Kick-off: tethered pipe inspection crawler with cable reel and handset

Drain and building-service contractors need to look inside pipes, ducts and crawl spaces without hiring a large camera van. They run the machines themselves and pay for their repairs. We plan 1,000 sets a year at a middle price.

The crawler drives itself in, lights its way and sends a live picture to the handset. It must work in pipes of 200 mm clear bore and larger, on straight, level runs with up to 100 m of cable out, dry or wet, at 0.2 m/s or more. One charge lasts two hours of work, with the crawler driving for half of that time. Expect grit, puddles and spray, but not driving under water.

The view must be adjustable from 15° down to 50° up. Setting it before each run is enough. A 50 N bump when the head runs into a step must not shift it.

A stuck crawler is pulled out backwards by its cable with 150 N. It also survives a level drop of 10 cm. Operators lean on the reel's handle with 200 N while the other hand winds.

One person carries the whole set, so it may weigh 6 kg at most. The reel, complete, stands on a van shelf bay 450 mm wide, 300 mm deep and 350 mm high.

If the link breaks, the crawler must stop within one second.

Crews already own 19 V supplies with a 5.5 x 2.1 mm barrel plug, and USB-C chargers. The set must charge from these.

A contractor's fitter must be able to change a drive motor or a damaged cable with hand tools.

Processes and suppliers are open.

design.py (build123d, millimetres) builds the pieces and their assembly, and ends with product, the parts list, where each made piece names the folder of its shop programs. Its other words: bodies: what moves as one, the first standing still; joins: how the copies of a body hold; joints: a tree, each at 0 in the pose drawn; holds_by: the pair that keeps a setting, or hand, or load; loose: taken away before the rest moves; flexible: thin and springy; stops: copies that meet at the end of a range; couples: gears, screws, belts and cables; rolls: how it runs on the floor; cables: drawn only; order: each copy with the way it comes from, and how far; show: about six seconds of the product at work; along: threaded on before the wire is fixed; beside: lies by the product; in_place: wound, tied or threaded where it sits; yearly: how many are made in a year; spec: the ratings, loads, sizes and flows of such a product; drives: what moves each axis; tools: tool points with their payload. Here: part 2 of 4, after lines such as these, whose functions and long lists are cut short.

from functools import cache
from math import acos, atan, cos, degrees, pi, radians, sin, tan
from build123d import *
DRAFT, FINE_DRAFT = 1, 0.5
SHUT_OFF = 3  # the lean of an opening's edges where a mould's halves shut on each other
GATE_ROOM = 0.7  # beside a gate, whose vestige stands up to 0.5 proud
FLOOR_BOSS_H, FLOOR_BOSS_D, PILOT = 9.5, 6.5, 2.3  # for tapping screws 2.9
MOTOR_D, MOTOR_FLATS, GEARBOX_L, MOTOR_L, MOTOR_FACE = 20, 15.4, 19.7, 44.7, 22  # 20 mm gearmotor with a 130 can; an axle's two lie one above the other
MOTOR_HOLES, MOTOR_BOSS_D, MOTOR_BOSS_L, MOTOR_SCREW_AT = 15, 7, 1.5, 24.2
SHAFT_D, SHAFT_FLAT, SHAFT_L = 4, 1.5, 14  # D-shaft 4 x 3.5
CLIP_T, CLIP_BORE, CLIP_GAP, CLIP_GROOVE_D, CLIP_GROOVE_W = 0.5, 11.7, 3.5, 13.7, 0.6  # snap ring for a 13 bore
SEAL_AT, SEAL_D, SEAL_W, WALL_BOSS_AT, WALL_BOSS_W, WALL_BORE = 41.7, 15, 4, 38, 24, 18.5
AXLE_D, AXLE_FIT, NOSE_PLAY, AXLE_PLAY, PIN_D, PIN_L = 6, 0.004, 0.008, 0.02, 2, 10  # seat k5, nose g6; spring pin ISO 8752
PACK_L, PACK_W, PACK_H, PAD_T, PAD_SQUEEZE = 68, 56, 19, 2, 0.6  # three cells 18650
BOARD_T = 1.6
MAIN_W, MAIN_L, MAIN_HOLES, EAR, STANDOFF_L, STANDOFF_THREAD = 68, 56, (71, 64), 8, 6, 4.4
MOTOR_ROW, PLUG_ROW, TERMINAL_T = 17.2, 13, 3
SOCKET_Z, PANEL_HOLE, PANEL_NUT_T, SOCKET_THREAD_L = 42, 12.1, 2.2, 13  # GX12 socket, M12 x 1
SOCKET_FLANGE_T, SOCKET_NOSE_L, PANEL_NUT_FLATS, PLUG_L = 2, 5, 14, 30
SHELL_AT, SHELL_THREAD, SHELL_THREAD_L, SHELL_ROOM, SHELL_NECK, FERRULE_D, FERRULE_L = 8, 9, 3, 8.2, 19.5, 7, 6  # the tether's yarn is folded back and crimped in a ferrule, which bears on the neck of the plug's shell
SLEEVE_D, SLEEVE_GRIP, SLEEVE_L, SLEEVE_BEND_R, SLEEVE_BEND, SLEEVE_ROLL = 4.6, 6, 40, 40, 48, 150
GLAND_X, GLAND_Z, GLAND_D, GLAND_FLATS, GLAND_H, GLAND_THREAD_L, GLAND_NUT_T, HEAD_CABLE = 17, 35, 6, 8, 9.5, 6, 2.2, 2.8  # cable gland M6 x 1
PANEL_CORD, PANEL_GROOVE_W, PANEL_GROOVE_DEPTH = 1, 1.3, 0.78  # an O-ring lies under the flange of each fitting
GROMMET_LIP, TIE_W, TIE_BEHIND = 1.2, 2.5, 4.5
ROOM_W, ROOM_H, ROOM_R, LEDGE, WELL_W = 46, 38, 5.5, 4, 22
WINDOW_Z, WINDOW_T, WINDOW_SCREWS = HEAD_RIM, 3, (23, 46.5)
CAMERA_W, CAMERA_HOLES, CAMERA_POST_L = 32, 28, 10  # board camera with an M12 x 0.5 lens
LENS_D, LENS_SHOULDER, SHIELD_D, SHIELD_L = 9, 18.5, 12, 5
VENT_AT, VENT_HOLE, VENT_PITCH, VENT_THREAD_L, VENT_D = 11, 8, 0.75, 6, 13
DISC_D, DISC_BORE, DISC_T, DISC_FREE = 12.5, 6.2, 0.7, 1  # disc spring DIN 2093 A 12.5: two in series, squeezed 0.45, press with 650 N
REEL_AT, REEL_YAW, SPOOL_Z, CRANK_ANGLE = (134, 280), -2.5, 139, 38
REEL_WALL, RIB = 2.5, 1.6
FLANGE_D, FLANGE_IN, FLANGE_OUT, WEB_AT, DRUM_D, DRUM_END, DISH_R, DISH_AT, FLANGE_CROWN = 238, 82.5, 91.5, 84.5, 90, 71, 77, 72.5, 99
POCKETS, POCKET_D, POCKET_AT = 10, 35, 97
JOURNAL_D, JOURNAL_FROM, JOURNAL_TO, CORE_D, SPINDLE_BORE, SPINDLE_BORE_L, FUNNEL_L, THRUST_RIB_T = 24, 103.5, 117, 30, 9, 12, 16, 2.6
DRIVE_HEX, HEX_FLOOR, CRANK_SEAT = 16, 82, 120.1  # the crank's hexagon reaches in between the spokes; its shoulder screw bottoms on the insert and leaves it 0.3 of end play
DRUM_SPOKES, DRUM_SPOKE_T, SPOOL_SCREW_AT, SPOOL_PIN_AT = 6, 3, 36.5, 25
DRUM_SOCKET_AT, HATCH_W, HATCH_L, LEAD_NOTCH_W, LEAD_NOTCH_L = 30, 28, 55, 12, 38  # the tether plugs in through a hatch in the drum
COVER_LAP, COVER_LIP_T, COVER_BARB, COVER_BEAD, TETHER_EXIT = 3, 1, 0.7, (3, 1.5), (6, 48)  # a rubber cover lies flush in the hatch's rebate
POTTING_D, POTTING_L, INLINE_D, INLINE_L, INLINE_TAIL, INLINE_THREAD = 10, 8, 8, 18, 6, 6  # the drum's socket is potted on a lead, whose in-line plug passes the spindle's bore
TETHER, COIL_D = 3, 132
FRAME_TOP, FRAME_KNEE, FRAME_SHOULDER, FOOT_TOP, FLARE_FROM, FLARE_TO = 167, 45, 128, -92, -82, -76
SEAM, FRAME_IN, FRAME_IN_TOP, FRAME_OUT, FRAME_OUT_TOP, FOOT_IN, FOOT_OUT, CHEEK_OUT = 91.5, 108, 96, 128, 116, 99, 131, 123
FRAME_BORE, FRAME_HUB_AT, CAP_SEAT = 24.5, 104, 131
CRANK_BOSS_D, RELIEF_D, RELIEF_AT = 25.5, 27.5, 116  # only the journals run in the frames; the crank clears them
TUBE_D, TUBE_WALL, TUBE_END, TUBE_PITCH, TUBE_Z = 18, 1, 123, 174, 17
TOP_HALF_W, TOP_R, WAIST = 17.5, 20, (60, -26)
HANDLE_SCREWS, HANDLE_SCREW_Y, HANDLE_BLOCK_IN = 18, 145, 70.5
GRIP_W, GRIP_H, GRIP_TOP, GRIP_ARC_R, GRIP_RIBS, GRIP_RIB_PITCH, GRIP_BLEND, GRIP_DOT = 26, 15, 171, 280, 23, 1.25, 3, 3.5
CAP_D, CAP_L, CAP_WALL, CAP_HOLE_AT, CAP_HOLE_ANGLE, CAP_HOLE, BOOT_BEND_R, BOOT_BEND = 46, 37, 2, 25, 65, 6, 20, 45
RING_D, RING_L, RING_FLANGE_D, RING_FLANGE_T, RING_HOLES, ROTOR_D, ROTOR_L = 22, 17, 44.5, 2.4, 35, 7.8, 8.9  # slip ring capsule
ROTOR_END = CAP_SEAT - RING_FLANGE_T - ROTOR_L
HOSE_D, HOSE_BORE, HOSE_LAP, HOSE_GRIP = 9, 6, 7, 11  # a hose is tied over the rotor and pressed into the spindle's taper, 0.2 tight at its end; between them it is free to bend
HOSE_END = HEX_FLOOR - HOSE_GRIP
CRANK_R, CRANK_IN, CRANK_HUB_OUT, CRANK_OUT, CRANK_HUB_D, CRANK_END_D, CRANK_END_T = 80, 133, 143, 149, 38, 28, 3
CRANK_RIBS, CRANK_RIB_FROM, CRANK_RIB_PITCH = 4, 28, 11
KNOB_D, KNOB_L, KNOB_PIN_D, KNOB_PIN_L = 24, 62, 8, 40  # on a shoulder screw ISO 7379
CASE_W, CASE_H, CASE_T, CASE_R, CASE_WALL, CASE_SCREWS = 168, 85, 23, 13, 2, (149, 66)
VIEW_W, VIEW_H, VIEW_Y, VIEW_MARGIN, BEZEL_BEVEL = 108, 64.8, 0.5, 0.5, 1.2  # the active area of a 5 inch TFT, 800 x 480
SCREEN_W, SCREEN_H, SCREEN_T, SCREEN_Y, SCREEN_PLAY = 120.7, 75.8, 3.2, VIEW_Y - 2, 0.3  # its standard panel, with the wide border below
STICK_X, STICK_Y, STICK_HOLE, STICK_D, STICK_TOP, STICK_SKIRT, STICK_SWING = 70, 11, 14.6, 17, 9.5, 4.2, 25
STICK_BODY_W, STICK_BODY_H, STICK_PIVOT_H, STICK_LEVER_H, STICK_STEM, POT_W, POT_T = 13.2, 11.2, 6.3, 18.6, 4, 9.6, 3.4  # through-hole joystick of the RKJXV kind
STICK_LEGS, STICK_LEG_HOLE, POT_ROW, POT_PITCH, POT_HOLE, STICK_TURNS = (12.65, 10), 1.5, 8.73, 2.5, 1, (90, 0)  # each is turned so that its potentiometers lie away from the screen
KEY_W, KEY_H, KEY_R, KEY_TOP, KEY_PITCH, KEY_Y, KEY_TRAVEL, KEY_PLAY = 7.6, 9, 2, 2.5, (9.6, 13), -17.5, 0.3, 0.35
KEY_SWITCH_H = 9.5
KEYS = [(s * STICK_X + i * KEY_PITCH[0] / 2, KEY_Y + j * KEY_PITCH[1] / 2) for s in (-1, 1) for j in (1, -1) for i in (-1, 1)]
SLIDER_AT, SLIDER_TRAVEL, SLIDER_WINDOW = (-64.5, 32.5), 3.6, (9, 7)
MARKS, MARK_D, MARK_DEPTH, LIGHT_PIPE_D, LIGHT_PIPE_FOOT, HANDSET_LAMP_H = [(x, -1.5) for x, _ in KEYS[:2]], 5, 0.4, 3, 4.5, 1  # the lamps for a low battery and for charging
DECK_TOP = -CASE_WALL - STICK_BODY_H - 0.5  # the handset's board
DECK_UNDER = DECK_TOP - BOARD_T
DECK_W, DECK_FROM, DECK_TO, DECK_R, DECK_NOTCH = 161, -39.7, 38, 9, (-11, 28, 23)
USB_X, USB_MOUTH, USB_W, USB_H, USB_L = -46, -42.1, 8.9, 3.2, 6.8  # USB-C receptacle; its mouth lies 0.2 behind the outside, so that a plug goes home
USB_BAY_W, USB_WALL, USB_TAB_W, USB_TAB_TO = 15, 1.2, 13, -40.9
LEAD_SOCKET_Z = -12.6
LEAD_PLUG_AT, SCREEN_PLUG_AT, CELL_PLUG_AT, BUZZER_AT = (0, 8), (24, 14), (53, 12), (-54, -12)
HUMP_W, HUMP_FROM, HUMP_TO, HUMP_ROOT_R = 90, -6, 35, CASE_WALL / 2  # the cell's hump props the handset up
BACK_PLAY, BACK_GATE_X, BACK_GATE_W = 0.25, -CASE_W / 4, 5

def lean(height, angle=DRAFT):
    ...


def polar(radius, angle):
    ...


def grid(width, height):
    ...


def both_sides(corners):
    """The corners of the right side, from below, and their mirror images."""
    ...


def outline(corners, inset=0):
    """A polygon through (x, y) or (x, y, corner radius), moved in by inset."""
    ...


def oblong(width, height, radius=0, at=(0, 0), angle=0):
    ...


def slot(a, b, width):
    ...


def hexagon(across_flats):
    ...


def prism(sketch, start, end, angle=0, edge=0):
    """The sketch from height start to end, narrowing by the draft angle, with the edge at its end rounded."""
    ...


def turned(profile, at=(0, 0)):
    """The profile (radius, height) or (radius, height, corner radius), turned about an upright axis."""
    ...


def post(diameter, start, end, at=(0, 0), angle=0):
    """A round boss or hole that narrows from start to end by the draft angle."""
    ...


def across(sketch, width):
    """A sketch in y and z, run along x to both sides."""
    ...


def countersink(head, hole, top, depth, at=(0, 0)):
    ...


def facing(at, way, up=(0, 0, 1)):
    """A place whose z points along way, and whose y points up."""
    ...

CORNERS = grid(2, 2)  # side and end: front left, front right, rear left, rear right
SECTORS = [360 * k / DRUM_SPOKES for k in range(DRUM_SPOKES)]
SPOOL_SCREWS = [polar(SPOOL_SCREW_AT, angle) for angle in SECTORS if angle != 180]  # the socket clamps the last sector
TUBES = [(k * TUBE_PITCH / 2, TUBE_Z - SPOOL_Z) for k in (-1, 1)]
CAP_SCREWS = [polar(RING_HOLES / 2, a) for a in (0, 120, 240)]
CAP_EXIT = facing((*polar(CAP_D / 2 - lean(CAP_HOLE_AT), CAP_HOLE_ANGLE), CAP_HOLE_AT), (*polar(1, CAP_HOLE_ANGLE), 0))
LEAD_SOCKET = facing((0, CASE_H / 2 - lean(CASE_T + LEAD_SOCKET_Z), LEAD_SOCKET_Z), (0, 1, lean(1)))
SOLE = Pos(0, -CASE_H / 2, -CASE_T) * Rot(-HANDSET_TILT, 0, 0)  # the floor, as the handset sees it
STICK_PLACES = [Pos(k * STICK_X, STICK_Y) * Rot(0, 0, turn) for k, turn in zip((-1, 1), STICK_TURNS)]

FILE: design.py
# ================================================================ reel
def drum_layer(inner, outer):
    """What lies between two depths under the surface of half the drum."""
    drum, end = DRUM_D / 2, DRUM_D / 2 + lean(DRUM_END)
    return turned([(drum - inner, 0), (drum - outer, 0), (end - outer, DRUM_END), (end - inner, DRUM_END)])


def drum_arch(width, length):
    """An opening from the halves' joint, on the socket's side."""
    return Plane.YZ * prism(outline(both_sides([(width / 2, 0), (width / 2 - lean(length, SHUT_OFF), length, 0.3 * width)])), 0, -DRUM_D)


def drum_openings():
    """The hatch in the drum's wall with its rebate, and the notch in the core through which the socket's lead reaches the slip ring. Both lean into the floor between drum and core."""
    drum, core = DRUM_D / 2 + lean(HATCH_L) - REEL_WALL - 0.2, CORE_D / 2 + lean(JOURNAL_FROM - LEAD_NOTCH_L) + 0.2
    wall = turned([(drum - lean(HATCH_L, SHUT_OFF), 0), (DRUM_D, 0), (DRUM_D, DRUM_END), (drum + lean(DRUM_END - HATCH_L, SHUT_OFF), DRUM_END)])
    return [drum_arch(HATCH_W, HATCH_L) & wall, drum_arch(HATCH_W + 2 * COVER_LAP, HATCH_L + COVER_LAP) & drum_layer(COVER_LIP_T, -2),
            drum_arch(LEAD_NOTCH_W, LEAD_NOTCH_L) & post(2 * (core + lean(LEAD_NOTCH_L, SHUT_OFF)), 0, DRUM_END, angle=SHUT_OFF)]


@cache
def make_hatch_cover():
    """It lies as on the spool. Four beads catch under the hatch's edges, and the tether is pushed through a slit into its hole."""
    (width, height), (y, z), under = COVER_BEAD, TETHER_EXIT, REEL_WALL + 0.05
    edge = [(HATCH_W / 2 + COVER_BARB - lean(at, SHUT_OFF), at) for at in (2 * REEL_WALL, HATCH_L - 12)]
    bead = [*edge, *[(a - width, b) for a, b in reversed(edge)]]
    with BuildPart() as cover:
        add(drum_arch(HATCH_W + 2 * (COVER_LAP - 0.3), HATCH_L + COVER_LAP - 0.3) & drum_layer(COVER_LIP_T, 0))
        add(drum_arch(HATCH_W, HATCH_L) & drum_layer(under, COVER_LIP_T / 2))
        add([Plane.YZ * prism(outline([(k * a, b) for a, b in bead]), 0, -DRUM_D) & drum_layer(under + height, under) for k in (-1, 1)])
        mirror(about=Plane.XY)
        add(Plane.YZ * prism(slot((y - 1, z), (y + 1, z), TETHER + 0.2) + oblong(1.2, 2 * (HATCH_L - z), at=(y, HATCH_L)), 0, -DRUM_D), mode=Mode.SUBTRACT)
    return cover.part


@cache
def make_spool_half():
    """The spool's axis is z, and the two halves meet at z = 0."""
    r, t, drum, core, journal = FLANGE_D / 2, REEL_WALL, DRUM_D / 2, CORE_D / 2, JOURNAL_D / 2
    mid, drum_end, core_root = WEB_AT + t / 2, drum + lean(DRUM_END), core + lean(JOURNAL_FROM)
    bore, floor, core_end, neck = SPINDLE_BORE / 2, HEX_FLOOR - SPINDLE_BORE_L, core_root - lean(HEX_FLOOR), journal + lean(JOURNAL_FROM - HEX_FLOOR, FINE_DRAFT)
    spoke = prism(oblong(drum, DRUM_SPOKE_T, at=(journal + drum / 2 - 3, 0)), t / 2, FLANGE_CROWN, FINE_DRAFT)  # it ties core and journal to the drum over their whole length
    spoke &= turned([(core_root - 1, 0), (drum - 1, 0), (drum_end - 1, DRUM_END + 1), (core - 1, FLANGE_CROWN), (journal - 1, FLANGE_CROWN), (journal - 1, HEX_FLOOR - 1), (core_end - 1, HEX_FLOOR - 1)])
    thrust_rib = prism(oblong(4.4, THRUST_RIB_T, at=(core - 2, 0)), HEX_FLOOR - 1, JOURNAL_FROM, FINE_DRAFT)  # it backs a corner of the hexagon, and its end runs on the frame's hub
    funnel_rib = prism(oblong(core, RIB + 0.2, at=(core / 2, 0)), HEX_FLOOR - 1, floor - FUNNEL_L, FINE_DRAFT)  # it leads the in-line plug into the spindle's bore
    funnel_rib &= turned([(bore + 0.3, HEX_FLOOR), (bore + 0.3, floor - 0.5), (core_end - 1, floor - FUNNEL_L + 0.5), (core_end - 1, HEX_FLOOR)])
    rib = oblong(r - drum - 2, 2.2, at=((r + drum) / 2, 0))
    web = [(r - 1, mid), (DISH_R + 3.1, mid), (DISH_R - 0.9, DISH_AT + t / 2)]
    outer_rib = prism(rib, DRUM_END, FLANGE_CROWN, FINE_DRAFT) & turned([*web, (drum, DRUM_END + t / 2), (drum, FLANGE_CROWN), (r - 1, FLANGE_CROWN)])
    inner_rib = prism(rib, mid, DRUM_END, DRAFT) & turned([*web, (DISH_R, DRUM_END), (r - 1, DRUM_END)])
    with BuildPart() as ribs:
        with PolarLocations(0, POCKETS):
            add([outer_rib, inner_rib])
        with PolarLocations(POCKET_AT, POCKETS, 180 / POCKETS):
            cup = POCKET_D / 2
            add(turned([(cup, mid), (cup - 0.3, FLANGE_CROWN), (cup - 1.6, FLANGE_CROWN), (cup - 2.6, mid), (cup - 1.6, DRUM_END), (cup - 0.3, DRUM_END)]))
        add(turned([(r - 1, FLANGE_IN + 0.3), (r - 1, FLANGE_OUT - 0.3), (drum_end - 1, FLANGE_CROWN - 0.5), (drum_end - 1, DRUM_END + 1), (DISH_R - 1, DISH_AT + 0.4), (DISH_R + 2, DISH_AT + 0.6)]), mode=Mode.INTERSECT)
    with BuildPart() as half:
        add(turned([(drum, 0), (drum_end, DRUM_END, 1), (DISH_R, DISH_AT, 3), (DISH_R + 4, WEB_AT, 1), (r - t, WEB_AT), (r - t + 0.2, FLANGE_IN), (r - 0.15, FLANGE_IN, 0.8), (r, mid), (r - 0.15, FLANGE_OUT, 0.8),
                    (r - t + 0.2, FLANGE_OUT), (r - t, WEB_AT + t), (DISH_R + 2.2, WEB_AT + t, 3), (DISH_R - 1.8, DISH_AT + t, 1), (drum_end - t, DRUM_END + t, 3), (drum - t, t), (core_root, t),
                    (core_end, HEX_FLOOR), (neck, HEX_FLOOR), (journal - lean(JOURNAL_TO - JOURNAL_FROM - 0.6, FINE_DRAFT), JOURNAL_TO - 0.6), (journal - 0.7, JOURNAL_TO), (0, JOURNAL_TO), (0, floor),
                    (bore + t, floor), (bore + t + 0.2, HEX_FLOOR - t), (core_end - t, HEX_FLOOR - t), (core_root - t, 0)]))
        add(ribs.part)
        with PolarLocations(0, DRUM_SPOKES, 180 / DRUM_SPOKES):
            add(spoke)
        with PolarLocations(0, DRUM_SPOKES):
            add([thrust_rib, funnel_rib])
        add(prism(hexagon(DRIVE_HEX + 0.15), JOURNAL_TO, HEX_FLOOR, FINE_DRAFT), mode=Mode.SUBTRACT)
        add(turned([(0, HEX_FLOOR), (bore + 0.7, HEX_FLOOR), (bore + 0.01, HEX_FLOOR - 0.7), (bore - lean(SPINDLE_BORE_L, FINE_DRAFT), floor), (0, floor)]), mode=Mode.SUBTRACT)
        add(drum_openings(), mode=Mode.SUBTRACT)
        add(post(4, 0, -3, polar(SPOOL_PIN_AT, SECTORS[1]), 2))  # a pilot pin, and the hole for the other half's
        add([post(4.2, 0, t, polar(SPOOL_PIN_AT, -SECTORS[1])), post(PANEL_HOLE + 0.2, 0, t, (-DRUM_SOCKET_AT, 0))] + [post(4.5, 0, t, at) for at in SPOOL_SCREWS], mode=Mode.SUBTRACT)
    return half.part


def flank(y):
    """Half the width of the frame's column at a height."""
    return WAIST[0] + (TOP_HALF_W - WAIST[0]) * (y - WAIST[1]) / (FRAME_TOP - WAIST[1])


def frame_face(inset):
    """All that lies within the frame's outer face, which leans in above the knee."""
    with BuildSketch() as side:
        with BuildLine():
            Polyline((FRAME_TOP + 4, FRAME_OUT_TOP - inset), (FRAME_TOP + 4, 0), (-2 * SPOOL_Z, 0), (-2 * SPOOL_Z, FRAME_OUT - inset), (FRAME_KNEE - 20, FRAME_OUT - inset))
            TangentArc((FRAME_KNEE - 20, FRAME_OUT - inset), (FRAME_TOP + 4, FRAME_OUT_TOP - inset), tangent=(1, 0))
        make_face()
    return across(side.sketch, 2 * FLANGE_D)


@cache
def frame_body(inset=0):
    """The side frame as a solid, or the room in it: x runs across, y up and z outward."""
    sole = -SPOOL_Z - lean(FOOT_IN - SEAM)
    column = outline(both_sides([(30, -58, 24), (76, sole + 1, 14), (112, sole + 1, 15), (*WAIST, 150), (TOP_HALF_W, FRAME_TOP, TOP_R)])[::-1], inset)
    cheeks = outline(both_sides([(40, -30), (67, -24, 12), (61, 30, 150), (45, 78, 12), (25, 80)]), inset)
    foot = [(75.2, sole, 15), (113.8, sole, 16), (92.5, FOOT_TOP, 4), (48.5, FOOT_TOP, 4)]
    window = outline(both_sides([(24, FRAME_KNEE + 6, 7), (10, FRAME_SHOULDER - 4, 7)]), -inset)
    with BuildPart() as frame:
        add(prism(column, SEAM, FOOT_OUT, DRAFT))
        add(frame_face(inset), mode=Mode.INTERSECT)
        fillet([e for e in frame.edges() if min(v.Z for v in e.vertices()) > FRAME_IN], 4 - inset)
        add(prism(cheeks, SEAM, CHEEK_OUT - inset, DRAFT, 8 - inset))
        add([prism(outline([(k * x, *rest) for x, *rest in foot], inset), SEAM, FOOT_OUT - inset, DRAFT, 3 - inset) for k in (-1, 1)])
        add(prism(window, FOOT_OUT, SEAM, DRAFT), mode=Mode.SUBTRACT)
    return frame.part


def frame_recesses():
    """What is sunk into the frame from outside: the wells of the screws, the slip ring's seat, the crank's relief and the thumb grooves."""
    wells = [post(14, FOOT_OUT + 1, TUBE_END + REEL_WALL + 0.5, at, 2) for at in TUBES]
    wells += [post(10, FRAME_OUT, SEAM + REEL_WALL, (k * HANDLE_SCREWS / 2, HANDLE_SCREW_Y), DRAFT) for k in (-1, 1)]
    grooves = [prism(oblong(3, 2, at=(x, FRAME_TOP - TOP_R + y), angle=a), FRAME_OUT, FRAME_OUT_TOP - 9, FINE_DRAFT) for a in range(27, 160, 18) for x, y in [polar(TOP_R + 0.7, a)]]
    return wells + grooves + [post(RING_FLANGE_D + 0.4, CAP_SEAT + 1, CAP_SEAT - RING_FLANGE_T, angle=DRAFT), post(RELIEF_D + 0.2, CAP_SEAT, RELIEF_AT, angle=FINE_DRAFT)]


def frame_hub():
    return turned([(0, FRAME_OUT - 1), (CAP_D / 2 + 5, FRAME_OUT - 1), (CAP_D / 2 + 1.5, CAP_SEAT, 1.5), (0, CAP_SEAT)])


def spool_room():
    """All that lies inboard of the frame's edge, which stands back from the spool between the feet and the handle."""
    rim = [(-2 * SPOOL_Z, 0), (-2 * SPOOL_Z, FOOT_IN), (FLARE_FROM, FOOT_IN), (FLARE_TO, FRAME_IN, 8), (FRAME_KNEE, FRAME_IN, 200), (FRAME_SHOULDER - 0.3, FRAME_IN_TOP), (FRAME_SHOULDER, SEAM), (FRAME_SHOULDER, 0)]
    return across(outline(rim), 2 * FLANGE_D)


@cache
def make_side_frame():
    t, top = REEL_WALL, FOOT_OUT
    with BuildPart() as ribs:
        for x, y, length, angle, low in [(40, 0, 54, 0, FRAME_IN + 1), (34, -34, 60, -45, FRAME_IN + 1), (22, 32, 50, 55, FRAME_IN + 1), (60, -68, 50, 25, FRAME_IN + 1), (70, FOOT_TOP - 1.6, 50, 0, FOOT_IN)]:
            add([prism(oblong(length, RIB + 2 * lean(top - low, FINE_DRAFT), at=(k * x, y), angle=k * angle), top, low, FINE_DRAFT) for k in (-1, 1)])
        add(prism(oblong(60, RIB + 0.7, at=(0, FRAME_SHOULDER + 1.4)), top, SEAM, FINE_DRAFT))
        add([post(FRAME_BORE + 2 * t + 0.5, top, FRAME_HUB_AT, angle=FINE_DRAFT), post(RELIEF_D + 2 * t - 0.4, top, RELIEF_AT - t, angle=FINE_DRAFT)])
        add([post(6.5, top, FRAME_IN + 8, at, DRAFT) for at in CAP_SCREWS])
        add([post(TUBE_D + 2 * t + 0.8, top, FOOT_IN, at, FINE_DRAFT) for at in TUBES])
        add([post(10 + 2 * t - 0.6, top, SEAM, (k * HANDLE_SCREWS / 2, HANDLE_SCREW_Y), DRAFT) for k in (-1, 1)])
        add(frame_body(t / 2), mode=Mode.INTERSECT)
    with BuildPart() as frame:
        add(frame_body())
        add(frame_body(t), mode=Mode.SUBTRACT)
        add(spool_room(), mode=Mode.SUBTRACT)
        add([ribs.part, frame_hub()])
        add(frame_recesses(), mode=Mode.SUBTRACT)
        bore, taper = FRAME_BORE / 2, lean(RELIEF_AT - FRAME_HUB_AT, FINE_DRAFT) / 2
        add(turned([(0, FRAME_HUB_AT), (bore + 0.8, FRAME_HUB_AT), (bore + taper, FRAME_HUB_AT + 0.7), (bore - taper, RELIEF_AT), (0, RELIEF_AT)]), mode=Mode.SUBTRACT)
        add([post(PILOT + 0.1, top, FRAME_IN + 10, at, FINE_DRAFT) for at in CAP_SCREWS], mode=Mode.SUBTRACT)
        add([turned([(0, FOOT_IN), (TUBE_D / 2 + 0.9, FOOT_IN), (TUBE_D / 2 + 0.27, FOOT_IN + 0.7), (TUBE_D / 2 + 0.06, TUBE_END), (2.75, TUBE_END), (2.75, top), (0, top)], at) for at in TUBES], mode=Mode.SUBTRACT)
        add([post(4.5, SEAM, SEAM + t, (k * HANDLE_SCREWS / 2, HANDLE_SCREW_Y)) for k in (-1, 1)], mode=Mode.SUBTRACT)
    return frame.part


def handle_block(inset=0):
    """The handle's right end, which continues the frame's top."""
    low = FRAME_SHOULDER - (inset > 0)
    end = [(SEAM - inset - lean(z - HANDLE_SCREW_Y, FINE_DRAFT if inset else 0), z) for z in (low, FRAME_TOP + 1)]
    with BuildPart() as block:
        add(Plane.YZ * prism(outline(both_sides([(flank(low - 30), low - 30), (TOP_HALF_W, FRAME_TOP, TOP_R)]), inset), SEAM, HANDLE_BLOCK_IN + inset))
        add(Plane.XZ * prism(outline([(HANDLE_BLOCK_IN + inset, low), *end, (HANDLE_BLOCK_IN + inset + lean(FRAME_TOP + 1 - low), FRAME_TOP + 1)]), -CORE_D * 2, CORE_D * 2), mode=Mode.INTERSECT)
        fillet([e for e in block.faces().sort_by(Axis.X)[0].edges() if e.center().Z > low + 1], 10 - inset)
    return block.part


def handle_arch(inset=0, depth=GRIP_H):
    """The arched grip, from its crown down by depth."""
    w, centre = GRIP_W / 2 - inset, GRIP_TOP - GRIP_ARC_R
    section = outline(both_sides([(w + lean(depth - GRIP_H, 3), GRIP_TOP - depth), (w - lean(GRIP_H - inset, 3), GRIP_TOP - inset, 9 - inset)]))
    sweep_angle = degrees(atan((HANDLE_BLOCK_IN + 9) / (GRIP_ARC_R - GRIP_H)))
    axis = Axis((0, 0, centre), (0, 1, 0))
    with BuildPart() as arch:
        revolve((Plane.YZ * section).rotate(axis, -sweep_angle), axis, 2 * sweep_angle)
    return arch.part


def under_arch(inset):
    """The room for the fingers and the hollow of the grip above it."""
    side, low = GRIP_W / 2 + GRIP_BLEND + 0.8, FRAME_SHOULDER - 1
    with BuildPart() as room:
        add([Plane.XZ * post(2 * (GRIP_ARC_R - GRIP_H), -GRIP_W, GRIP_W, (0, GRIP_TOP - GRIP_ARC_R)), handle_arch(inset, GRIP_H + 2)])
        add(prism(oblong(2 * HANDLE_BLOCK_IN + 2.6, 2 * GRIP_W), low, GRIP_TOP, DRAFT), mode=Mode.INTERSECT)
        add(across(outline(both_sides([(side, low), (side - lean(GRIP_TOP - low, SHUT_OFF), GRIP_TOP)])), 2 * SEAM), mode=Mode.INTERSECT)
    return room.part


@cache
def make_handle():
    """Heights count from the spool's axis. It is open below."""
    t, axis = 3, Axis((0, 0, GRIP_TOP - GRIP_ARC_R), (0, 1, 0))
    ends = lambda shape: [shape, shape.mirror(Plane.YZ)]
    parts = [handle_arch(), *ends(handle_block())]
    with BuildPart() as handle:
        add(parts)
        fillet([e for e in new_edges(*parts, combined=handle.part) if e.length < GRIP_W - 1], GRIP_BLEND)
        add([under_arch(t), *ends(handle_block(t))], mode=Mode.SUBTRACT)
        add([prism(oblong(RIB + 0.4, GRIP_W - t - 1, at=(x, 0)), GRIP_TOP + 1, GRIP_TOP - GRIP_H - 4, FINE_DRAFT) & handle_arch(t / 2, GRIP_H - 1) for x in (-48, -24, 0, 24, 48)])
        add([prism(oblong(2 * HANDLE_BLOCK_IN + 4, RIB + 0.6, at=(0, k * GRIP_W / 7)), GRIP_TOP + 1, GRIP_TOP - 2 * GRIP_H, FINE_DRAFT) & handle_arch(t / 2, GRIP_H - 0.2) for k in (-1, 1)])
        trap = [oblong(8, RIB, at=(SEAM - t, k * HANDLE_SCREWS / 2 + j * (3.5 + RIB / 2))) for k, j in CORNERS]  # pairs of ribs that keep the nuts from turning
        add([part for rib in trap for part in ends(prism(rib, FRAME_TOP, HANDLE_SCREW_Y - 5, FINE_DRAFT) & handle_block(t / 2))])
        groove = Plane.XZ * prism(outline([(0, GRIP_TOP - 0.8), (2, GRIP_TOP + 0.4), (-2, GRIP_TOP + 0.4)]), -GRIP_W, GRIP_W)
        add([groove.rotate(axis, side * k * GRIP_RIB_PITCH) for side in (-1, 1) for k in range(1, GRIP_RIBS // 2 + 1)], mode=Mode.SUBTRACT)
        add(post(GRIP_DOT, GRIP_TOP + 0.2, GRIP_TOP - 0.6, angle=30), mode=Mode.SUBTRACT)
        add([Plane.YZ * post(4.5, side * SEAM, side * (SEAM - t - 0.5), (k * HANDLE_SCREWS / 2, HANDLE_SCREW_Y)) for side, k in CORNERS], mode=Mode.SUBTRACT)
    return handle.part


def make_cross_tube():
    return sleeve(TUBE_D, TUBE_D - 2 * TUBE_WALL, 2 * TUBE_END, -TUBE_END)


@cache
def make_hub_cap(drilled=True):
    r, t = CAP_D / 2, CAP_WALL
    with BuildPart() as room:
        add(turned([(0, 0), (r - t, 0), (r - t - lean(CAP_L - t), CAP_L - t, 0.6), (0, CAP_L - t)]))
        add([post(10.4, CAP_L, 0, at, DRAFT) for at in CAP_SCREWS], mode=Mode.SUBTRACT)
    with BuildPart() as cap:
        add(turned([(0, 0), (r, 0), (r - lean(CAP_L), CAP_L, 1.2), (0, CAP_L)]))
        add(room.part, mode=Mode.SUBTRACT)
        add([post(6.8, CAP_L, t, at, FINE_DRAFT) for at in CAP_SCREWS] + [post(3.2, 0, t, at) for at in CAP_SCREWS], mode=Mode.SUBTRACT)  # screw wells
        if drilled:
            add(CAP_EXIT * post(CAP_HOLE, 1, -t - 1), mode=Mode.SUBTRACT)
    return cap.part


def crank_body(inset=0):
    """Its axis is z, the grip lies along x, and z = 0 is its inner face."""
    hub, end, top = CRANK_HUB_D / 2 - inset, CRANK_END_D / 2 - inset, CRANK_OUT - CRANK_IN - inset
    touch = degrees(acos((hub - end) / CRANK_R))
    with BuildSketch() as plan:
        with BuildLine():
            a, b = Vector(polar(hub, touch)), Vector(polar(end, touch)) + (CRANK_R, 0)
            Line(a, b), Line((a.X, -a.Y), (b.X, -b.Y))
            ThreePointArc(a, (-hub, 0), (a.X, -a.Y)), ThreePointArc(b, (CRANK_R + end, 0), (b.X, -b.Y))
        make_face()
    low = CRANK_HUB_OUT - CRANK_IN - inset
    with BuildPart() as body:
        add(prism(plan.sketch, 0, top + 1, DRAFT))
        add(Plane.XZ * prism(outline([(-CRANK_R, 0), (2 * CRANK_R, 0), (2 * CRANK_R, top), (30, top, 20), (16, low, 20), (-CRANK_R, low)]), -CRANK_R, CRANK_R), mode=Mode.INTERSECT)
        fillet([e for e in body.edges() if min(v.Z for v in e.vertices()) > 1], 3 - inset)
    return body.part

@cache
def make_crank():
    t, top, hub_top, seat = REEL_WALL, CRANK_OUT - CRANK_IN, CRANK_HUB_OUT - CRANK_IN, CRANK_SEAT - CRANK_IN
    mouth, tip, boss = JOURNAL_TO + 0.5 - CRANK_IN, HEX_FLOOR - CRANK_IN, CRANK_BOSS_D / 2
    with BuildPart() as crank:
        add(crank_body())
        add(crank_body(t), mode=Mode.SUBTRACT)
        add([prism(oblong(RIB + 0.4, CRANK_HUB_D, at=(CRANK_RIB_FROM + k * CRANK_RIB_PITCH, 0)), top, 0, DRAFT) & crank_body(t / 2) for k in range(CRANK_RIBS)])
        add(turned([(0, hub_top - 1), (boss + 0.1, hub_top - 1), (boss + 0.1 - lean(hub_top - mouth, FINE_DRAFT), mouth + 0.5), (boss - 0.7, mouth), (0, mouth)]))
        add(prism(hexagon(DRIVE_HEX), mouth, tip, FINE_DRAFT, 0.6))
        add([post(CRANK_BOSS_D - 2 * t, hub_top, seat, angle=DRAFT), post(KNOB_PIN_D + 0.9, tip, seat, angle=FINE_DRAFT)], mode=Mode.SUBTRACT)
        add(post(20, top - 1, top - CRANK_END_T, (CRANK_R, 0), 2))
        add(post(6.4, top - CRANK_END_T, top, (CRANK_R, 0)), mode=Mode.SUBTRACT)
    return crank.part


@cache
def make_crank_grip():
    r, bore, seat = KNOB_D / 2, KNOB_PIN_D / 2 + 0.15, KNOB_PIN_L - 0.6
    with BuildPart() as grip:
        add(turned([(bore + lean(seat, FINE_DRAFT), 0), (r - 1.5, 0, 1.5), (r + 1, KNOB_L, 1), (r - 1.3, KNOB_L, 0.8), (r - 3.5, 2.5), (bore + 2.6, 2.5), (bore + 2, seat), (bore, seat)]))
    return grip.part


@cache
def make_tether_coil():
    """The wound tether: each turn of its top layer stands out a little differently."""
    rises = [0.5, 1.6, 0.8, 0, 1.2, 2.2, 1, 0.3, 1.8, 2.6, 1.2, 0.2, 1.4, 0.6, 2, 0.9, 0, 1.1]
    side, r = DRUM_END + 0.7, COIL_D / 2 - TETHER / 2  # the flanges lean apart, and at the coil's top stand this far from the middle
    turns = int(2 * side / TETHER)
    pitch = 2 * side / turns
    with BuildPart() as coil:
        with BuildSketch(Plane.XZ):
            with BuildLine():
                for k in range(turns):
                    z, out = k * pitch - side, r + rises[(k * 7) % len(rises)]
                    Polyline((r - 1.5, z), (out, z + 0.2))
                    ThreePointArc((out, z + 0.2), (out + pitch / 2 - 0.2, z + pitch / 2), (out, z + pitch - 0.2))
                    Polyline((out, z + pitch - 0.2), (r - 1.5, z + pitch))
                root = DRUM_D / 2 + lean(DRUM_END)
                Polyline((r - 1.5, side), (r - 2, side - 0.3), (root + 1, DRUM_END), (root, DRUM_END - 1), (DRUM_D / 2, 0), (root, 1 - DRUM_END), (root + 1, -DRUM_END), (r - 2, 0.3 - side), (r - 1.5, -side))
            make_face()
        revolve(axis=Axis.Z)
    return coil.part


# ================================================================ handset
def usb_slot():
    return facing((USB_X, -CASE_H / 2, DECK_TOP + USB_H / 2), (0, -1, 0)) * prism(oblong(USB_W + 0.6, USB_H + 0.6, 1.8), 1, -CASE_WALL - 1)


def usb_bay(play=0):
    """Round the receptacle the wall is thinned from inside, and a tongue of the back closes the gap."""
    return oblong(USB_BAY_W - 2 * play, 6, 0.8, (USB_X, USB_WALL + play + 3 - CASE_H / 2))


def screen_opening():
    """It clears the active area all round, and is bevelled at the face."""
    edge = lambda out: oblong(VIEW_W + 2 * out, VIEW_H + 2 * out, out, (0, VIEW_Y))
    with BuildPart() as opening:
        loft([edge(VIEW_MARGIN + BEZEL_BEVEL), Pos(0, 0, -BEZEL_BEVEL) * edge(VIEW_MARGIN)], ruled=True)
        add(prism(edge(VIEW_MARGIN), -BEZEL_BEVEL, -CASE_WALL))
    return opening.part


def nut_cradle():
    """Half a hexagon holds the socket's nut with its flats along the screen and the back; the socket is screwed into it by its keyway."""
    near, far = CASE_H / 2 - CASE_WALL - PANEL_NUT_T - 0.5, CASE_H / 2 - 1
    with BuildPart() as cradle:
        add(prism(oblong(PANEL_NUT_FLATS + 7, far - near, at=(0, (near + far) / 2)), -CASE_WALL, LEAD_SOCKET_Z + 0.6, DRAFT))
        add(LEAD_SOCKET * prism(hexagon(PANEL_NUT_FLATS + 0.3), 0, -3 * CASE_WALL), mode=Mode.SUBTRACT)
    return cradle.part


@cache
def make_handset_shell(drilled=True):
    t = CASE_WALL
    with BuildPart() as shell:
        add(prism(oblong(CASE_W, CASE_H, CASE_R), -CASE_T, 0, DRAFT, 2.5))
        add(prism(oblong(CASE_W - 2 * t, CASE_H - 2 * t, CASE_R - t), -CASE_T, -t, DRAFT, 0.5), mode=Mode.SUBTRACT)
        add([post(6.4, -t, DECK_TOP, at, DRAFT) for at in grid(*CASE_SCREWS)])
        ribs = [oblong(1.2, 5, at=(k * (SCREEN_W / 2 + SCREEN_PLAY + 0.6), y)) for k in (-1, 1) for y in (23.5, -35)]
        ribs += [oblong(5, 1.2, at=(k * VIEW_W / 3, SCREEN_Y + SCREEN_H / 2 + SCREEN_PLAY + 0.6)) for k in (-1, 1)]
        add([prism(rib, -t, -t - 2.5, DRAFT) for rib in ribs])  # they locate the screen
        add(screen_opening(), mode=Mode.SUBTRACT)
        add([post(STICK_HOLE, 0, -t, (k * STICK_X, STICK_Y), DRAFT) for k in (-1, 1)], mode=Mode.SUBTRACT)
        add([prism(oblong(KEY_W + 0.5, KEY_H + 0.5, KEY_R + 0.25, at), 0, -t) for at in KEYS], mode=Mode.SUBTRACT)
        add(prism(oblong(*SLIDER_WINDOW, 0.6, SLIDER_AT), 0, -t, DRAFT), mode=Mode.SUBTRACT)
        add([post(MARK_D, 0, -MARK_DEPTH, at, 20) for at in MARKS] + [post(LIGHT_PIPE_D, 0, -t, at) for at in MARKS], mode=Mode.SUBTRACT)
        add([hole for at in grid(*CASE_SCREWS) for hole in (countersink(5.6, 2.9, 0, t, at), post(3.15, DECK_TOP, 0, at, FINE_DRAFT))], mode=Mode.SUBTRACT)
        add([usb_slot(), prism(usb_bay(), -CASE_T, DECK_TOP + USB_H + 1, DRAFT)], mode=Mode.SUBTRACT)
        add(prism(oblong(BACK_GATE_W + 4, 2 * t, 1, (BACK_GATE_X, CASE_H / 2 - 2 * t - BACK_PLAY + GATE_ROOM)), -CASE_T, t + 1 - CASE_T, DRAFT), mode=Mode.SUBTRACT)  # it clears the back's gate
        add(nut_cradle())
        if drilled:
            add(LEAD_SOCKET * post(PANEL_HOLE, 1, -t - 1), mode=Mode.SUBTRACT)
    return shell.part


def hump(inset=0):
    """The wedge that holds the cell; its sole lies on the floor."""
    with BuildPart() as wedge:
        add(prism(oblong(HUMP_W - 2 * inset, HUMP_TO - HUMP_FROM - 2 * inset, 6 - inset, (0, (HUMP_FROM + HUMP_TO) / 2)), CASE_WALL - CASE_T, -2 * CASE_T - 4, 2))
        split(bisect_by=Plane(SOLE * Pos(0, 0, inset)))
        fillet(wedge.faces().sort_by(SOLE.z_axis)[0].edges(), 3 - inset)
    return wedge.part


@cache
def make_handset_back():
    t, play = CASE_WALL, BACK_PLAY
    inside = t - CASE_T
    with BuildPart() as back:
        add(prism(oblong(CASE_W - 2 * (t + play), CASE_H - 2 * (t + play), CASE_R - t - play) + usb_bay(play), inside, -CASE_T, DRAFT))
        add(hump())
        add(hump(t), mode=Mode.SUBTRACT)
        for face, radius in ((0, HUMP_ROOT_R), (-1, HUMP_ROOT_R + t)):  # the wall runs evenly round the hump's root
            fillet(back.faces().filter_by(Plane.XY).sort_by(Axis.Z)[face].inner_wires()[0].edges(), radius)
        add([post(6.8, inside, DECK_UNDER, at, DRAFT) for at in grid(*CASE_SCREWS)])
        add([post(3.53, DECK_UNDER, inside + 0.5, at, FINE_DRAFT) for at in grid(*CASE_SCREWS)], mode=Mode.SUBTRACT)
        add([post(3, inside, DECK_UNDER, at, DRAFT) for at in deck_props()])
        add([post(1.6, inside, -CASE_T, Vector(BUZZER_AT) + polar(2.2, a)) for a in (90, 210, 330)], mode=Mode.SUBTRACT)  # the buzzer's sound holes
    return back.part


def deck_props():
    """Posts that back the board where thumbs and the charging plug push."""
    return [(-STICK_X, STICK_Y), (STICK_X, STICK_Y), (USB_X, -26), (0, -26), (-USB_X, -26)]


@cache
def deck_outline():
    left, right, floor = DECK_NOTCH
    w = DECK_W / 2
    near, far = USB_X - USB_TAB_W / 2, USB_X + USB_TAB_W / 2
    tab = [(near, DECK_FROM, 0.6), (near, USB_TAB_TO, 0.5), (far, USB_TAB_TO, 0.5), (far, DECK_FROM, 0.6)]
    return outline([(-w, DECK_FROM, DECK_R), *tab, (w, DECK_FROM, DECK_R), (w, DECK_TO, DECK_R - 1), (right, DECK_TO, 1), (right, floor, 1), (left, floor, 1), (left, DECK_TO, 1), (-w, DECK_TO, DECK_R - 1)])


def stick_pins(place=Pos()):
    """A joystick's four frame legs, and the three pins of each of its two potentiometers."""
    row = [(k * POT_PITCH, POT_ROW) for k in (-1, 0, 1)]
    return [[tuple((place * Pos(*at)).position)[:2] for at in pins] for pins in (grid(*STICK_LEGS), row, [(y, -x) for x, y in row])]


def stick_holes(place=Pos()):
    return [(d, at) for d, pins in zip((STICK_LEG_HOLE, POT_HOLE, POT_HOLE), stick_pins(place)) for at in pins]


def make_handset_board():
    with BuildPart() as board:
        with BuildSketch():
            add(deck_outline())
            with GridLocations(*CASE_SCREWS, 2, 2):
                Circle(1.35, mode=Mode.SUBTRACT)
        extrude(amount=BOARD_T)
        add([post(d, 0, BOARD_T, at) for place in STICK_PLACES for d, at in stick_holes(place)], mode=Mode.SUBTRACT)
    return board.part


def make_button():
    """z = 0 is the handset's face. Its pin rests on the switch, and its flange has play behind the face, so that no stack of tolerances holds the switch shut."""
    under, flange = -CASE_WALL - KEY_PLAY - 1, -CASE_WALL - KEY_PLAY
    with BuildPart() as button:
        add(prism(oblong(KEY_W + 1.2, KEY_H + 2, KEY_R), under, flange))
        add(prism(oblong(KEY_W, KEY_H, KEY_R), flange, KEY_TOP, DRAFT, 0.8))
        add(prism(oblong(KEY_W - 2.4, KEY_H - 2.4, KEY_R - 1), under, KEY_TOP - 1.4, DRAFT), mode=Mode.SUBTRACT)
        add(post(2.4, KEY_TOP - 1.4, DECK_TOP + KEY_SWITCH_H, angle=DRAFT))
    return button.part


def make_stick_cap():
    """z = 0 is its top. The lever stops on a step in its stem."""
    r, stem, step, mouth = STICK_D / 2, STICK_STEM / 2 - 0.15, DECK_TOP + STICK_LEVER_H - STICK_TOP, 0.5 - STICK_TOP
    with BuildPart() as cap:
        add(turned([(0, 0), (r - 1.2, 0, 1), (r - 0.1, -1.4, 1), (r, -STICK_SKIRT), (r - 1.4, -STICK_SKIRT), (r - 1.6, -1.6), (stem + 1.4, -1.6), (stem + 1.25, mouth), (stem + 0.3, mouth), (stem, mouth + 0.4), (stem, step),
                    (stem - 0.6, step), (stem - 0.7, -1.6), (0, -1.6)]))
    return cap.part


# ================================================================ bought parts
def sleeve(outside, bore, length, start=0):
    with BuildPart() as ring:
        with BuildSketch(Plane.XY.offset(start)):
            Circle(outside / 2)
            Circle(bore / 2, mode=Mode.SUBTRACT)
        extrude(amount=length)
    return ring.part


def make_countersunk_screw(d, length):
    with BuildPart() as screw:
        add(countersink(2.24 * d, d, 0, length))
        add(prism(hexagon(0.62 * d), 0, -0.45 * d), mode=Mode.SUBTRACT)
    return screw.part


def make_button_screw(d, length, head, height):
    with BuildPart() as screw:
        add(turned([(0, -length), (d / 2, -length), (d / 2, 0), (head / 2, 0), (head / 2, 0.2 * height), (0.4 * head, 0.65 * height), (0.2 * head, height), (0, height)]))
        add(prism(hexagon(0.6 * d), height, 0.3 * height), mode=Mode.SUBTRACT)
    return screw.part


def make_pan_screw(d, length, head, height, point=0):
    with BuildPart() as screw:
        add(turned([(0, -length), *([(0.1 * d, -length), (d / 2, point - length)] if point else [(d / 2, -length)]), (d / 2, 0), (head / 2, 0), (head / 2, height / 2), (0.3 * head, height), (0, height)]))
        add([prism(oblong(0.5 * head, 0.12 * head, angle=a), height, 0.4 * height) for a in (0, 90)], mode=Mode.SUBTRACT)
    return screw.part


def make_set_screw():
    with BuildPart() as screw:
        add(turned([(0, -3), (1.15, -3), (1.5, -2.65), (1.5, 0), (0, 0)]))
        add(prism(hexagon(1.5), 0, -1.2), mode=Mode.SUBTRACT)
    return screw.part


def make_spring_pin():
    """It springs out against its hole."""
    with BuildPart() as pin:
        add(sleeve(PIN_D + 0.06, PIN_D - 0.8, PIN_L, -PIN_L / 2))
        add(prism(oblong(0.2, PIN_D, at=(0, PIN_D / 2)), -PIN_L / 2, PIN_L / 2), mode=Mode.SUBTRACT)
    return pin.part


def make_retaining_ring():
    with BuildPart() as ring:
        add(sleeve(CLIP_GROOVE_D, CLIP_BORE, CLIP_T))
        add(prism(oblong(CLIP_GAP, CLIP_GROOVE_D, at=(0, CLIP_GROOVE_D / 2)), 0, CLIP_T), mode=Mode.SUBTRACT)
    return ring.part


def make_disc_spring():
    """At its free height; its outer rim stands on z = 0."""
    return turned([(DISC_D / 2, 0), (DISC_D / 2, DISC_T), (DISC_BORE / 2, DISC_FREE), (DISC_BORE / 2, DISC_FREE - DISC_T)])


def make_nut(d, flats, height, collar=0):
    with BuildPart() as nut:
        extrude(hexagon(flats), amount=height)
        if collar:
            add(post(0.9 * flats, height, height + collar))
        add(post(d, 0, height + collar), mode=Mode.SUBTRACT)
    return nut.part


def make_standoff(d, flats, length, stud):
    with BuildPart() as standoff:
        extrude(hexagon(flats), amount=length)
        add(post(d, 0, -stud))
        add(post(d, length, length - STANDOFF_THREAD), mode=Mode.SUBTRACT)
    return standoff.part


def make_gearmotor():
    """z = 0 is its face; its terminals lie on its back, toward +x."""
    with BuildPart() as motor:
        add([post(MOTOR_D, 0, -GEARBOX_L), post(MOTOR_BOSS_D - 0.03, 0, MOTOR_BOSS_L), post(6, -MOTOR_L, -MOTOR_L - 1.5)])
        add(post(MOTOR_D, -GEARBOX_L, -MOTOR_L) & prism(oblong(2 * MOTOR_D, MOTOR_FLATS), -GEARBOX_L, -MOTOR_L))
        add(prism(oblong(4, 6, 0.5, (MOTOR_D / 2 - 3.5, 0)), -MOTOR_L, -MOTOR_L - TERMINAL_T))
        add([post(SHAFT_D + 0.06, MOTOR_BOSS_L, -8)] + [post(2.5, 0, -4.5, (k * MOTOR_HOLES / 2, 0)) for k in (-1, 1)], mode=Mode.SUBTRACT)
    return motor.part


def make_motor_shaft():
    """Its flat faces +x."""
    with BuildPart() as shaft:
        add(post(SHAFT_D - 0.01, -8, SHAFT_L))
        add(prism(oblong(1, SHAFT_D, at=(SHAFT_FLAT + 0.5, 0)), MOTOR_BOSS_L + 0.5, SHAFT_L), mode=Mode.SUBTRACT)
    return shaft.part


def make_lip_seal():
    """z = 0 is its open side, which faces the water, so that pressure from outside closes the sprung lip. Grease lies between the lips; its rubber case is 0.3 larger than the seat."""
    r, case = AXLE_D / 2, SEAL_D / 2 + 0.15
    return turned([(r - 0.2, 0.8), (r + 0.6, 2), (r + 0.4, SEAL_W - 1), (r - 0.15, SEAL_W - 0.2), (r + 1, SEAL_W), (case, SEAL_W), (case, 0), (case - 1.3, 0), (case - 1.3, SEAL_W - 1.2), (r + 1.6, SEAL_W - 1.2), (r + 1.4, 0.3), (r + 0.4, 0.3)])


def make_battery():
    return across(oblong(PACK_W, PACK_H, PACK_H / 2 - 0.5, (0, PACK_H / 2)), PACK_L)


def make_board_plug(ways, pitch, reach, height):
    """A JST side-entry header with its keyed plug; the pin row lies on x, and the lead leaves along +y."""
    width = (ways + 1) * pitch - 0.1
    with BuildPart() as plug:
        add(prism(oblong(width, reach - 0.7, at=(0, reach / 2 - 1.65)), 0, height))
        add(prism(oblong(width - 0.4, 2, at=(0, reach - 1)), 0.3, height - 0.3))
    return plug.part


def panel_groove(r):
    """The corners of the groove under a fitting's flange, from its thread outward."""
    return [(r, PANEL_GROOVE_DEPTH), (r + PANEL_GROOVE_W, PANEL_GROOVE_DEPTH), (r + PANEL_GROOVE_W, 0)]


def panel_seals(bore, places):
    ring = make_o_ring(bore, PANEL_CORD)
    return [place * Pos(0, 0, PANEL_GROOVE_DEPTH / 2) * ring for place in places]


def make_cable_socket():
    f = SOCKET_FLANGE_T
    return turned([(0, -SOCKET_THREAD_L - 1.5), (3.5, -SOCKET_THREAD_L - 1.5), (3.5, -SOCKET_THREAD_L), (6, -SOCKET_THREAD_L), *panel_groove(6), (8, 0), (8, f - 0.5), (7.5, f), (6, f), (6, f + SOCKET_NOSE_L),
                   (4.6, f + SOCKET_NOSE_L), (4.6, 1), (0, 1)])


def make_cable_plug():
    """z = 0 is the mouth of its coupling ring."""
    n, thread = SOCKET_NOSE_L, SHELL_THREAD / 2
    return turned([(0, 0.5), (4.5, 0.5), (4.5, n - 0.3), (6, n - 0.3), (6, 0), (7.2, 0), (7.2, n + 1.5), (5.2, SHELL_AT), (thread, SHELL_AT), (thread, SHELL_AT + SHELL_THREAD_L), (0, SHELL_AT + SHELL_THREAD_L)])


def make_plug_shell():
    end, thread, room, neck = PLUG_L, SHELL_THREAD / 2, SHELL_ROOM / 2, TETHER / 2 + 0.1
    with BuildPart() as shell:
        add(turned([(thread, SHELL_AT), (5.2, SHELL_AT), (5.2, end - 10), (3.8, end - 8), (3.8, end - 6), (4.4, end - 6), (4.4, end - 2), (3.5, end), (SLEEVE_D / 2, end), (SLEEVE_D / 2, end - SLEEVE_GRIP),
                    (neck, end - SLEEVE_GRIP), (neck, SHELL_NECK), (room, SHELL_NECK), (room, SHELL_AT + SHELL_THREAD_L + 0.8), (thread, SHELL_AT + SHELL_THREAD_L + 0.8)]))
        add([Plane.YZ * post(2.6, k * 3.6, k * 5.6, (0, end - 4)) for k in (-1, 1)])  # the cable clamp's screws
    return shell.part


def make_plug_potting():
    room, ferrule, floor = SHELL_ROOM / 2, FERRULE_D / 2, SHELL_NECK - FERRULE_L
    return turned([(0, SHELL_AT + SHELL_THREAD_L), (room, SHELL_AT + SHELL_THREAD_L), (room, SHELL_NECK), (ferrule, SHELL_NECK), (ferrule, floor), (0, floor)])


def make_socket_potting():
    """It buries the socket's solder cups and the end of the lead's jacket; the panel nut passes over it."""
    back = -SOCKET_THREAD_L
    return turned([(0, back - 1.5), (3.5, back - 1.5), (3.5, back), (POTTING_D / 2, back), (POTTING_D / 2, back - POTTING_L, 2), (0, back - POTTING_L)])


def make_inline_plug():
    """z = 0 is the end of the rotor's hose, which its tail stops against water."""
    r, tail, thread = INLINE_D / 2, HOSE_BORE / 2 + 0.1, INLINE_THREAD / 2
    return turned([(0, INLINE_TAIL), (tail - 0.5, INLINE_TAIL), (tail, INLINE_TAIL - 1), (tail, 0), (r, 0), (r, -INLINE_L), (thread, -INLINE_L), (thread, -INLINE_L - INLINE_TAIL), (0, -INLINE_L - INLINE_TAIL)])


def make_inline_socket():
    """z = 0 is its mouth."""
    r, thread = INLINE_D / 2, INLINE_THREAD / 2
    return turned([(0, -INLINE_TAIL - 1), (thread, -INLINE_TAIL - 1), (thread, 0), (r, 0, 0.5), (r, -INLINE_L), (r / 2, -INLINE_L - INLINE_TAIL), (0, -INLINE_L - INLINE_TAIL)])


def make_o_ring(bore, cord):
    with BuildPart() as ring:
        Torus((bore + cord) / 2, cord / 2)
    return ring.part


def make_cable_sleeve(radius=0, angle=0):
    """It stiffens the cable behind a plug, whose clamp grips its end: straight, or bent toward +x."""
    with BuildPart() as hose:
        with BuildSketch():
            Circle(SLEEVE_D / 2)
            Circle(TETHER / 2, mode=Mode.SUBTRACT)
        revolve(axis=Axis((radius, 0, 0), (0, 1, 0)), revolution_arc=angle) if angle else extrude(amount=SLEEVE_L)
        add(sleeve(SLEEVE_D, TETHER, -SLEEVE_GRIP))
    return hose.part


def make_power_switch():
    return turned([(0, -16), (2.5, -16), (2.5, -12), (6, -12), *panel_groove(6), (7.8, 0), (7.8, 1.2), (7.4, 1.6), (4.5, 1.6), (4.5, 3.5, 1), (0, 3.5)])


def make_charging_socket():
    return turned([(0, -14), (3.2, -14), (3.2, -9), (4, -9), *panel_groove(4), (6, 0), (6, 2), (5, 2), (5, 4, 1), (0, 4)])


def make_lead_grommet():
    """z = 0 is the outer face of the cap. The hole squeezes it by 0.3, the cable by 0.15; its tail bends toward +x."""
    r, bore, lip, wall = CAP_HOLE / 2 + 0.3, TETHER / 2 - 0.15, CAP_HOLE / 2 + 1.2, CAP_WALL + 0.3
    with BuildPart() as grommet:
        with BuildSketch(Plane.XY.offset(1.5)):
            Circle(SLEEVE_D / 2)
            Circle(TETHER / 2, mode=Mode.SUBTRACT)
        revolve(axis=Axis((BOOT_BEND_R, 0, 1.5), (0, 1, 0)), revolution_arc=BOOT_BEND)
        add(turned([(bore, 1.5), (lip, 1.5, 1), (lip, 0), (r, 0), (r, -wall), (lip - 0.5, -wall), (lip - 0.5, -wall - GROMMET_LIP), (bore, -wall - GROMMET_LIP)]))
    return grommet.part


def make_cable_gland():
    """z = 0 is the outer face of the wall; its cap nut squeezes a rubber sleeve onto the cable."""
    with BuildPart() as gland:
        add([prism(hexagon(GLAND_FLATS), 1.2, 3), prism(hexagon(GLAND_FLATS), 3.6, GLAND_H - 2)])
        add(turned([*panel_groove(GLAND_D / 2), (4.8, 0), (4.8, 1.2), (GLAND_D / 2, 1.2)]))
        add([post(GLAND_D, -GLAND_THREAD_L, GLAND_H - 2), turned([(0, GLAND_H - 2), (GLAND_FLATS / 2 - 0.2, GLAND_H - 2), (GLAND_FLATS / 2 - 0.2, GLAND_H, 1.5), (0, GLAND_H)])])
        add(post(HEAD_CABLE, -GLAND_THREAD_L, GLAND_H), mode=Mode.SUBTRACT)
    return gland.part


def make_rotor_coupling():
    """Stations count as the frame's do. The rotor stretches its outer end."""
    r, bore, rotor, start = HOSE_D / 2, HOSE_BORE / 2, ROTOR_D / 2, HOSE_END
    return turned([(bore, start), (r, start), (r, ROTOR_END - 2), (rotor + 1.4, ROTOR_END), (rotor + 1.4, ROTOR_END + HOSE_LAP), (rotor - 0.2, ROTOR_END + HOSE_LAP), (rotor - 0.2, ROTOR_END), (bore, ROTOR_END - 2)])


def make_cable_tie(cord):
    with BuildPart() as tie:
        add([sleeve(cord + 2, cord, TIE_W), prism(oblong(4, 3, 0.5, (0, cord / 2 + 2)), 0, TIE_W)])
    return tie.part


def make_vent_plug():
    """Air passes under the rim of its cap, and through a membrane that keeps water out."""
    r = VENT_HOLE / 2
    return turned([(0, 2.4), (VENT_D / 4, 2.1), (VENT_D / 2, 1), (VENT_D / 2, 0), *panel_groove(r)[::-1], (r, -VENT_THREAD_L), (r - 2, -VENT_THREAD_L), (r - 2, 0), (0, 0)])


def make_camera_board():
    with BuildPart() as board:
        extrude(oblong(CAMERA_W, CAMERA_W, 2), amount=BOARD_T)
        add([post(2.2, 0, BOARD_T, at) for at in grid(CAMERA_HOLES, CAMERA_HOLES)], mode=Mode.SUBTRACT)
        add(prism(oblong(7, 4, at=(0, 10)), 0, -4))  # its socket
    return board.part


def make_camera_lens():
    base, r = LEDGE + BOARD_T, LENS_D / 2
    with BuildPart() as lens:
        add(prism(oblong(15, 15, 1), 0, 4))
        add(turned([(0, 4), (7, 4), (7, LENS_SHOULDER - base), (r, LENS_SHOULDER - base), (r, WINDOW_Z - base - 1.5), (r - 1.5, WINDOW_Z - base - 0.9), (0, WINDOW_Z - base - 0.7)]))
    return lens.part


def make_led():
    with BuildPart() as led:
        extrude(oblong(2.8, 3.5), amount=0.8)
        add(turned([(0, 0.8), (1.3, 0.8), (1.3, 2.4, 1.2), (0, 2.4)]))
    return led.part


def make_tube_insert():
    r = TUBE_D / 2 - TUBE_WALL - 0.02
    return turned([(2.5, 0), (r, 0), (r, -9), (r - 1, -10), (2.5, -10)])


def make_slip_ring():
    """z = 0 is the outer face of its flange."""
    with BuildPart() as ring:
        add(turned([(ROTOR_D / 2 + 0.1, -RING_FLANGE_T), (RING_FLANGE_D / 2, -RING_FLANGE_T), (RING_FLANGE_D / 2, 0), (RING_D / 2, 0), (RING_D / 2, RING_L, 1), (0, RING_L), (0, RING_L - 2), (ROTOR_D / 2 + 0.1, RING_L - 2)]))
        add([post(5.5, 0, -RING_FLANGE_T, at) for at in CAP_SCREWS], mode=Mode.SUBTRACT)
    return ring.part


def make_shoulder_screw(shoulder, length, d, thread_length, head, height):
    """z = 0 is where its shoulder bottoms."""
    with BuildPart() as screw:
        add(turned([(0, -thread_length), (d / 2, -thread_length), (d / 2, 0), (shoulder / 2, 0), (shoulder / 2, length), (head / 2, length), (head / 2, length + height), (0, length + height)]))
        add(prism(hexagon(shoulder / 2), length + height, length + 0.35 * height), mode=Mode.SUBTRACT)
    return screw.part


def make_signal_led():
    with BuildPart() as led:
        extrude(oblong(2, 1.25), amount=HANDSET_LAMP_H - 0.1)
    return led.part


def make_light_pipe():
    """z = 0 is the board. Its foot is trapped between the lamp and the face."""
    r, foot, shoulder, top = LIGHT_PIPE_D / 2 - 0.1, LIGHT_PIPE_FOOT / 2, -DECK_TOP - CASE_WALL - 0.15, -DECK_TOP - 0.2
    return turned([(0, HANDSET_LAMP_H), (foot, HANDSET_LAMP_H), (foot, shoulder), (r, shoulder), (r, top, 0.4), (0, top)])


def make_screen():
    """z = 0 is its front; its video decoder sits on its back."""
    with BuildPart() as screen:
        add([prism(oblong(SCREEN_W, SCREEN_H, at=(0, SCREEN_Y)), 0, -SCREEN_T), *[prism(oblong(*size, at=at), -SCREEN_T, -SCREEN_T - 2.3) for size, at in (((70, 34), (0, -13)), ((7, 26.5), (13, 16.25)))]])
        add(make_screen_glass(), mode=Mode.SUBTRACT)
    return screen.part


def make_screen_glass():
    return prism(oblong(VIEW_W, VIEW_H, at=(0, VIEW_Y)), 0, -1)


def make_stick_base():
    """z = 0 is the board. Its potentiometers lie toward +x and +y; the frame's four legs take the thumb's force."""
    with BuildPart() as base:
        add(prism(oblong(STICK_BODY_W, STICK_BODY_W, 0.5), 0, STICK_BODY_H))
        add([Rot(0, 0, a) * prism(oblong(POT_T, POT_W, at=((STICK_BODY_W + POT_T) / 2, 0)), 0, STICK_BODY_H - 0.4) for a in (0, 90)])
        add([post(d - 0.3, 1, -3, at) for d, at in stick_holes()])
        add(prism(oblong(9.6, 9.6), STICK_PIVOT_H - 2.8, STICK_BODY_H), mode=Mode.SUBTRACT)
        add([plane * post(2.06, -6, 6, (0, STICK_PIVOT_H)) for plane in (Plane.YZ, Plane.XZ)], mode=Mode.SUBTRACT)
    return base.part


def make_stick_gimbal():
    with BuildPart() as gimbal:
        add([prism(oblong(8.6, 6.4), -1.2, 1.2), Plane.YZ * post(2, -5.95, 5.95)])
        add([prism(oblong(6, STICK_STEM + 0.1), -1.2, 1.2), Plane.XZ * post(1.56, -3.2, 3.2)], mode=Mode.SUBTRACT)
    return gimbal.part


def make_stick_lever():
    with BuildPart() as lever:
        add([post(STICK_STEM, -1.2, STICK_LEVER_H - STICK_PIVOT_H), Plane.XZ * post(1.5, -3.2, 3.2)])
    return lever.part


def make_key_switch():
    with BuildPart() as case:
        extrude(oblong(6, 6, 0.4), amount=3.5)
        add([post(3.6, 2.8, 3.5), post(4.6, 2 - KEY_TRAVEL, 2.8)], mode=Mode.SUBTRACT)
    return case.part


def make_key_plunger():
    return turned([(0, 2), (2.2, 2), (2.2, 2.8), (1.75, 2.8), (1.75, 3.8), (1.5, KEY_SWITCH_H), (0, KEY_SWITCH_H)])


def make_slide_switch():
    with BuildPart() as case:
        extrude(oblong(8.6, 4.4), amount=4.5)
        add(prism(oblong(3.6 + SLIDER_TRAVEL, 3.7), 2, 4.5), mode=Mode.SUBTRACT)
    return case.part


def make_slider():
    return prism(oblong(3.6, 3.6, 0.4), 2, 0.8 - DECK_TOP, edge=0.3)
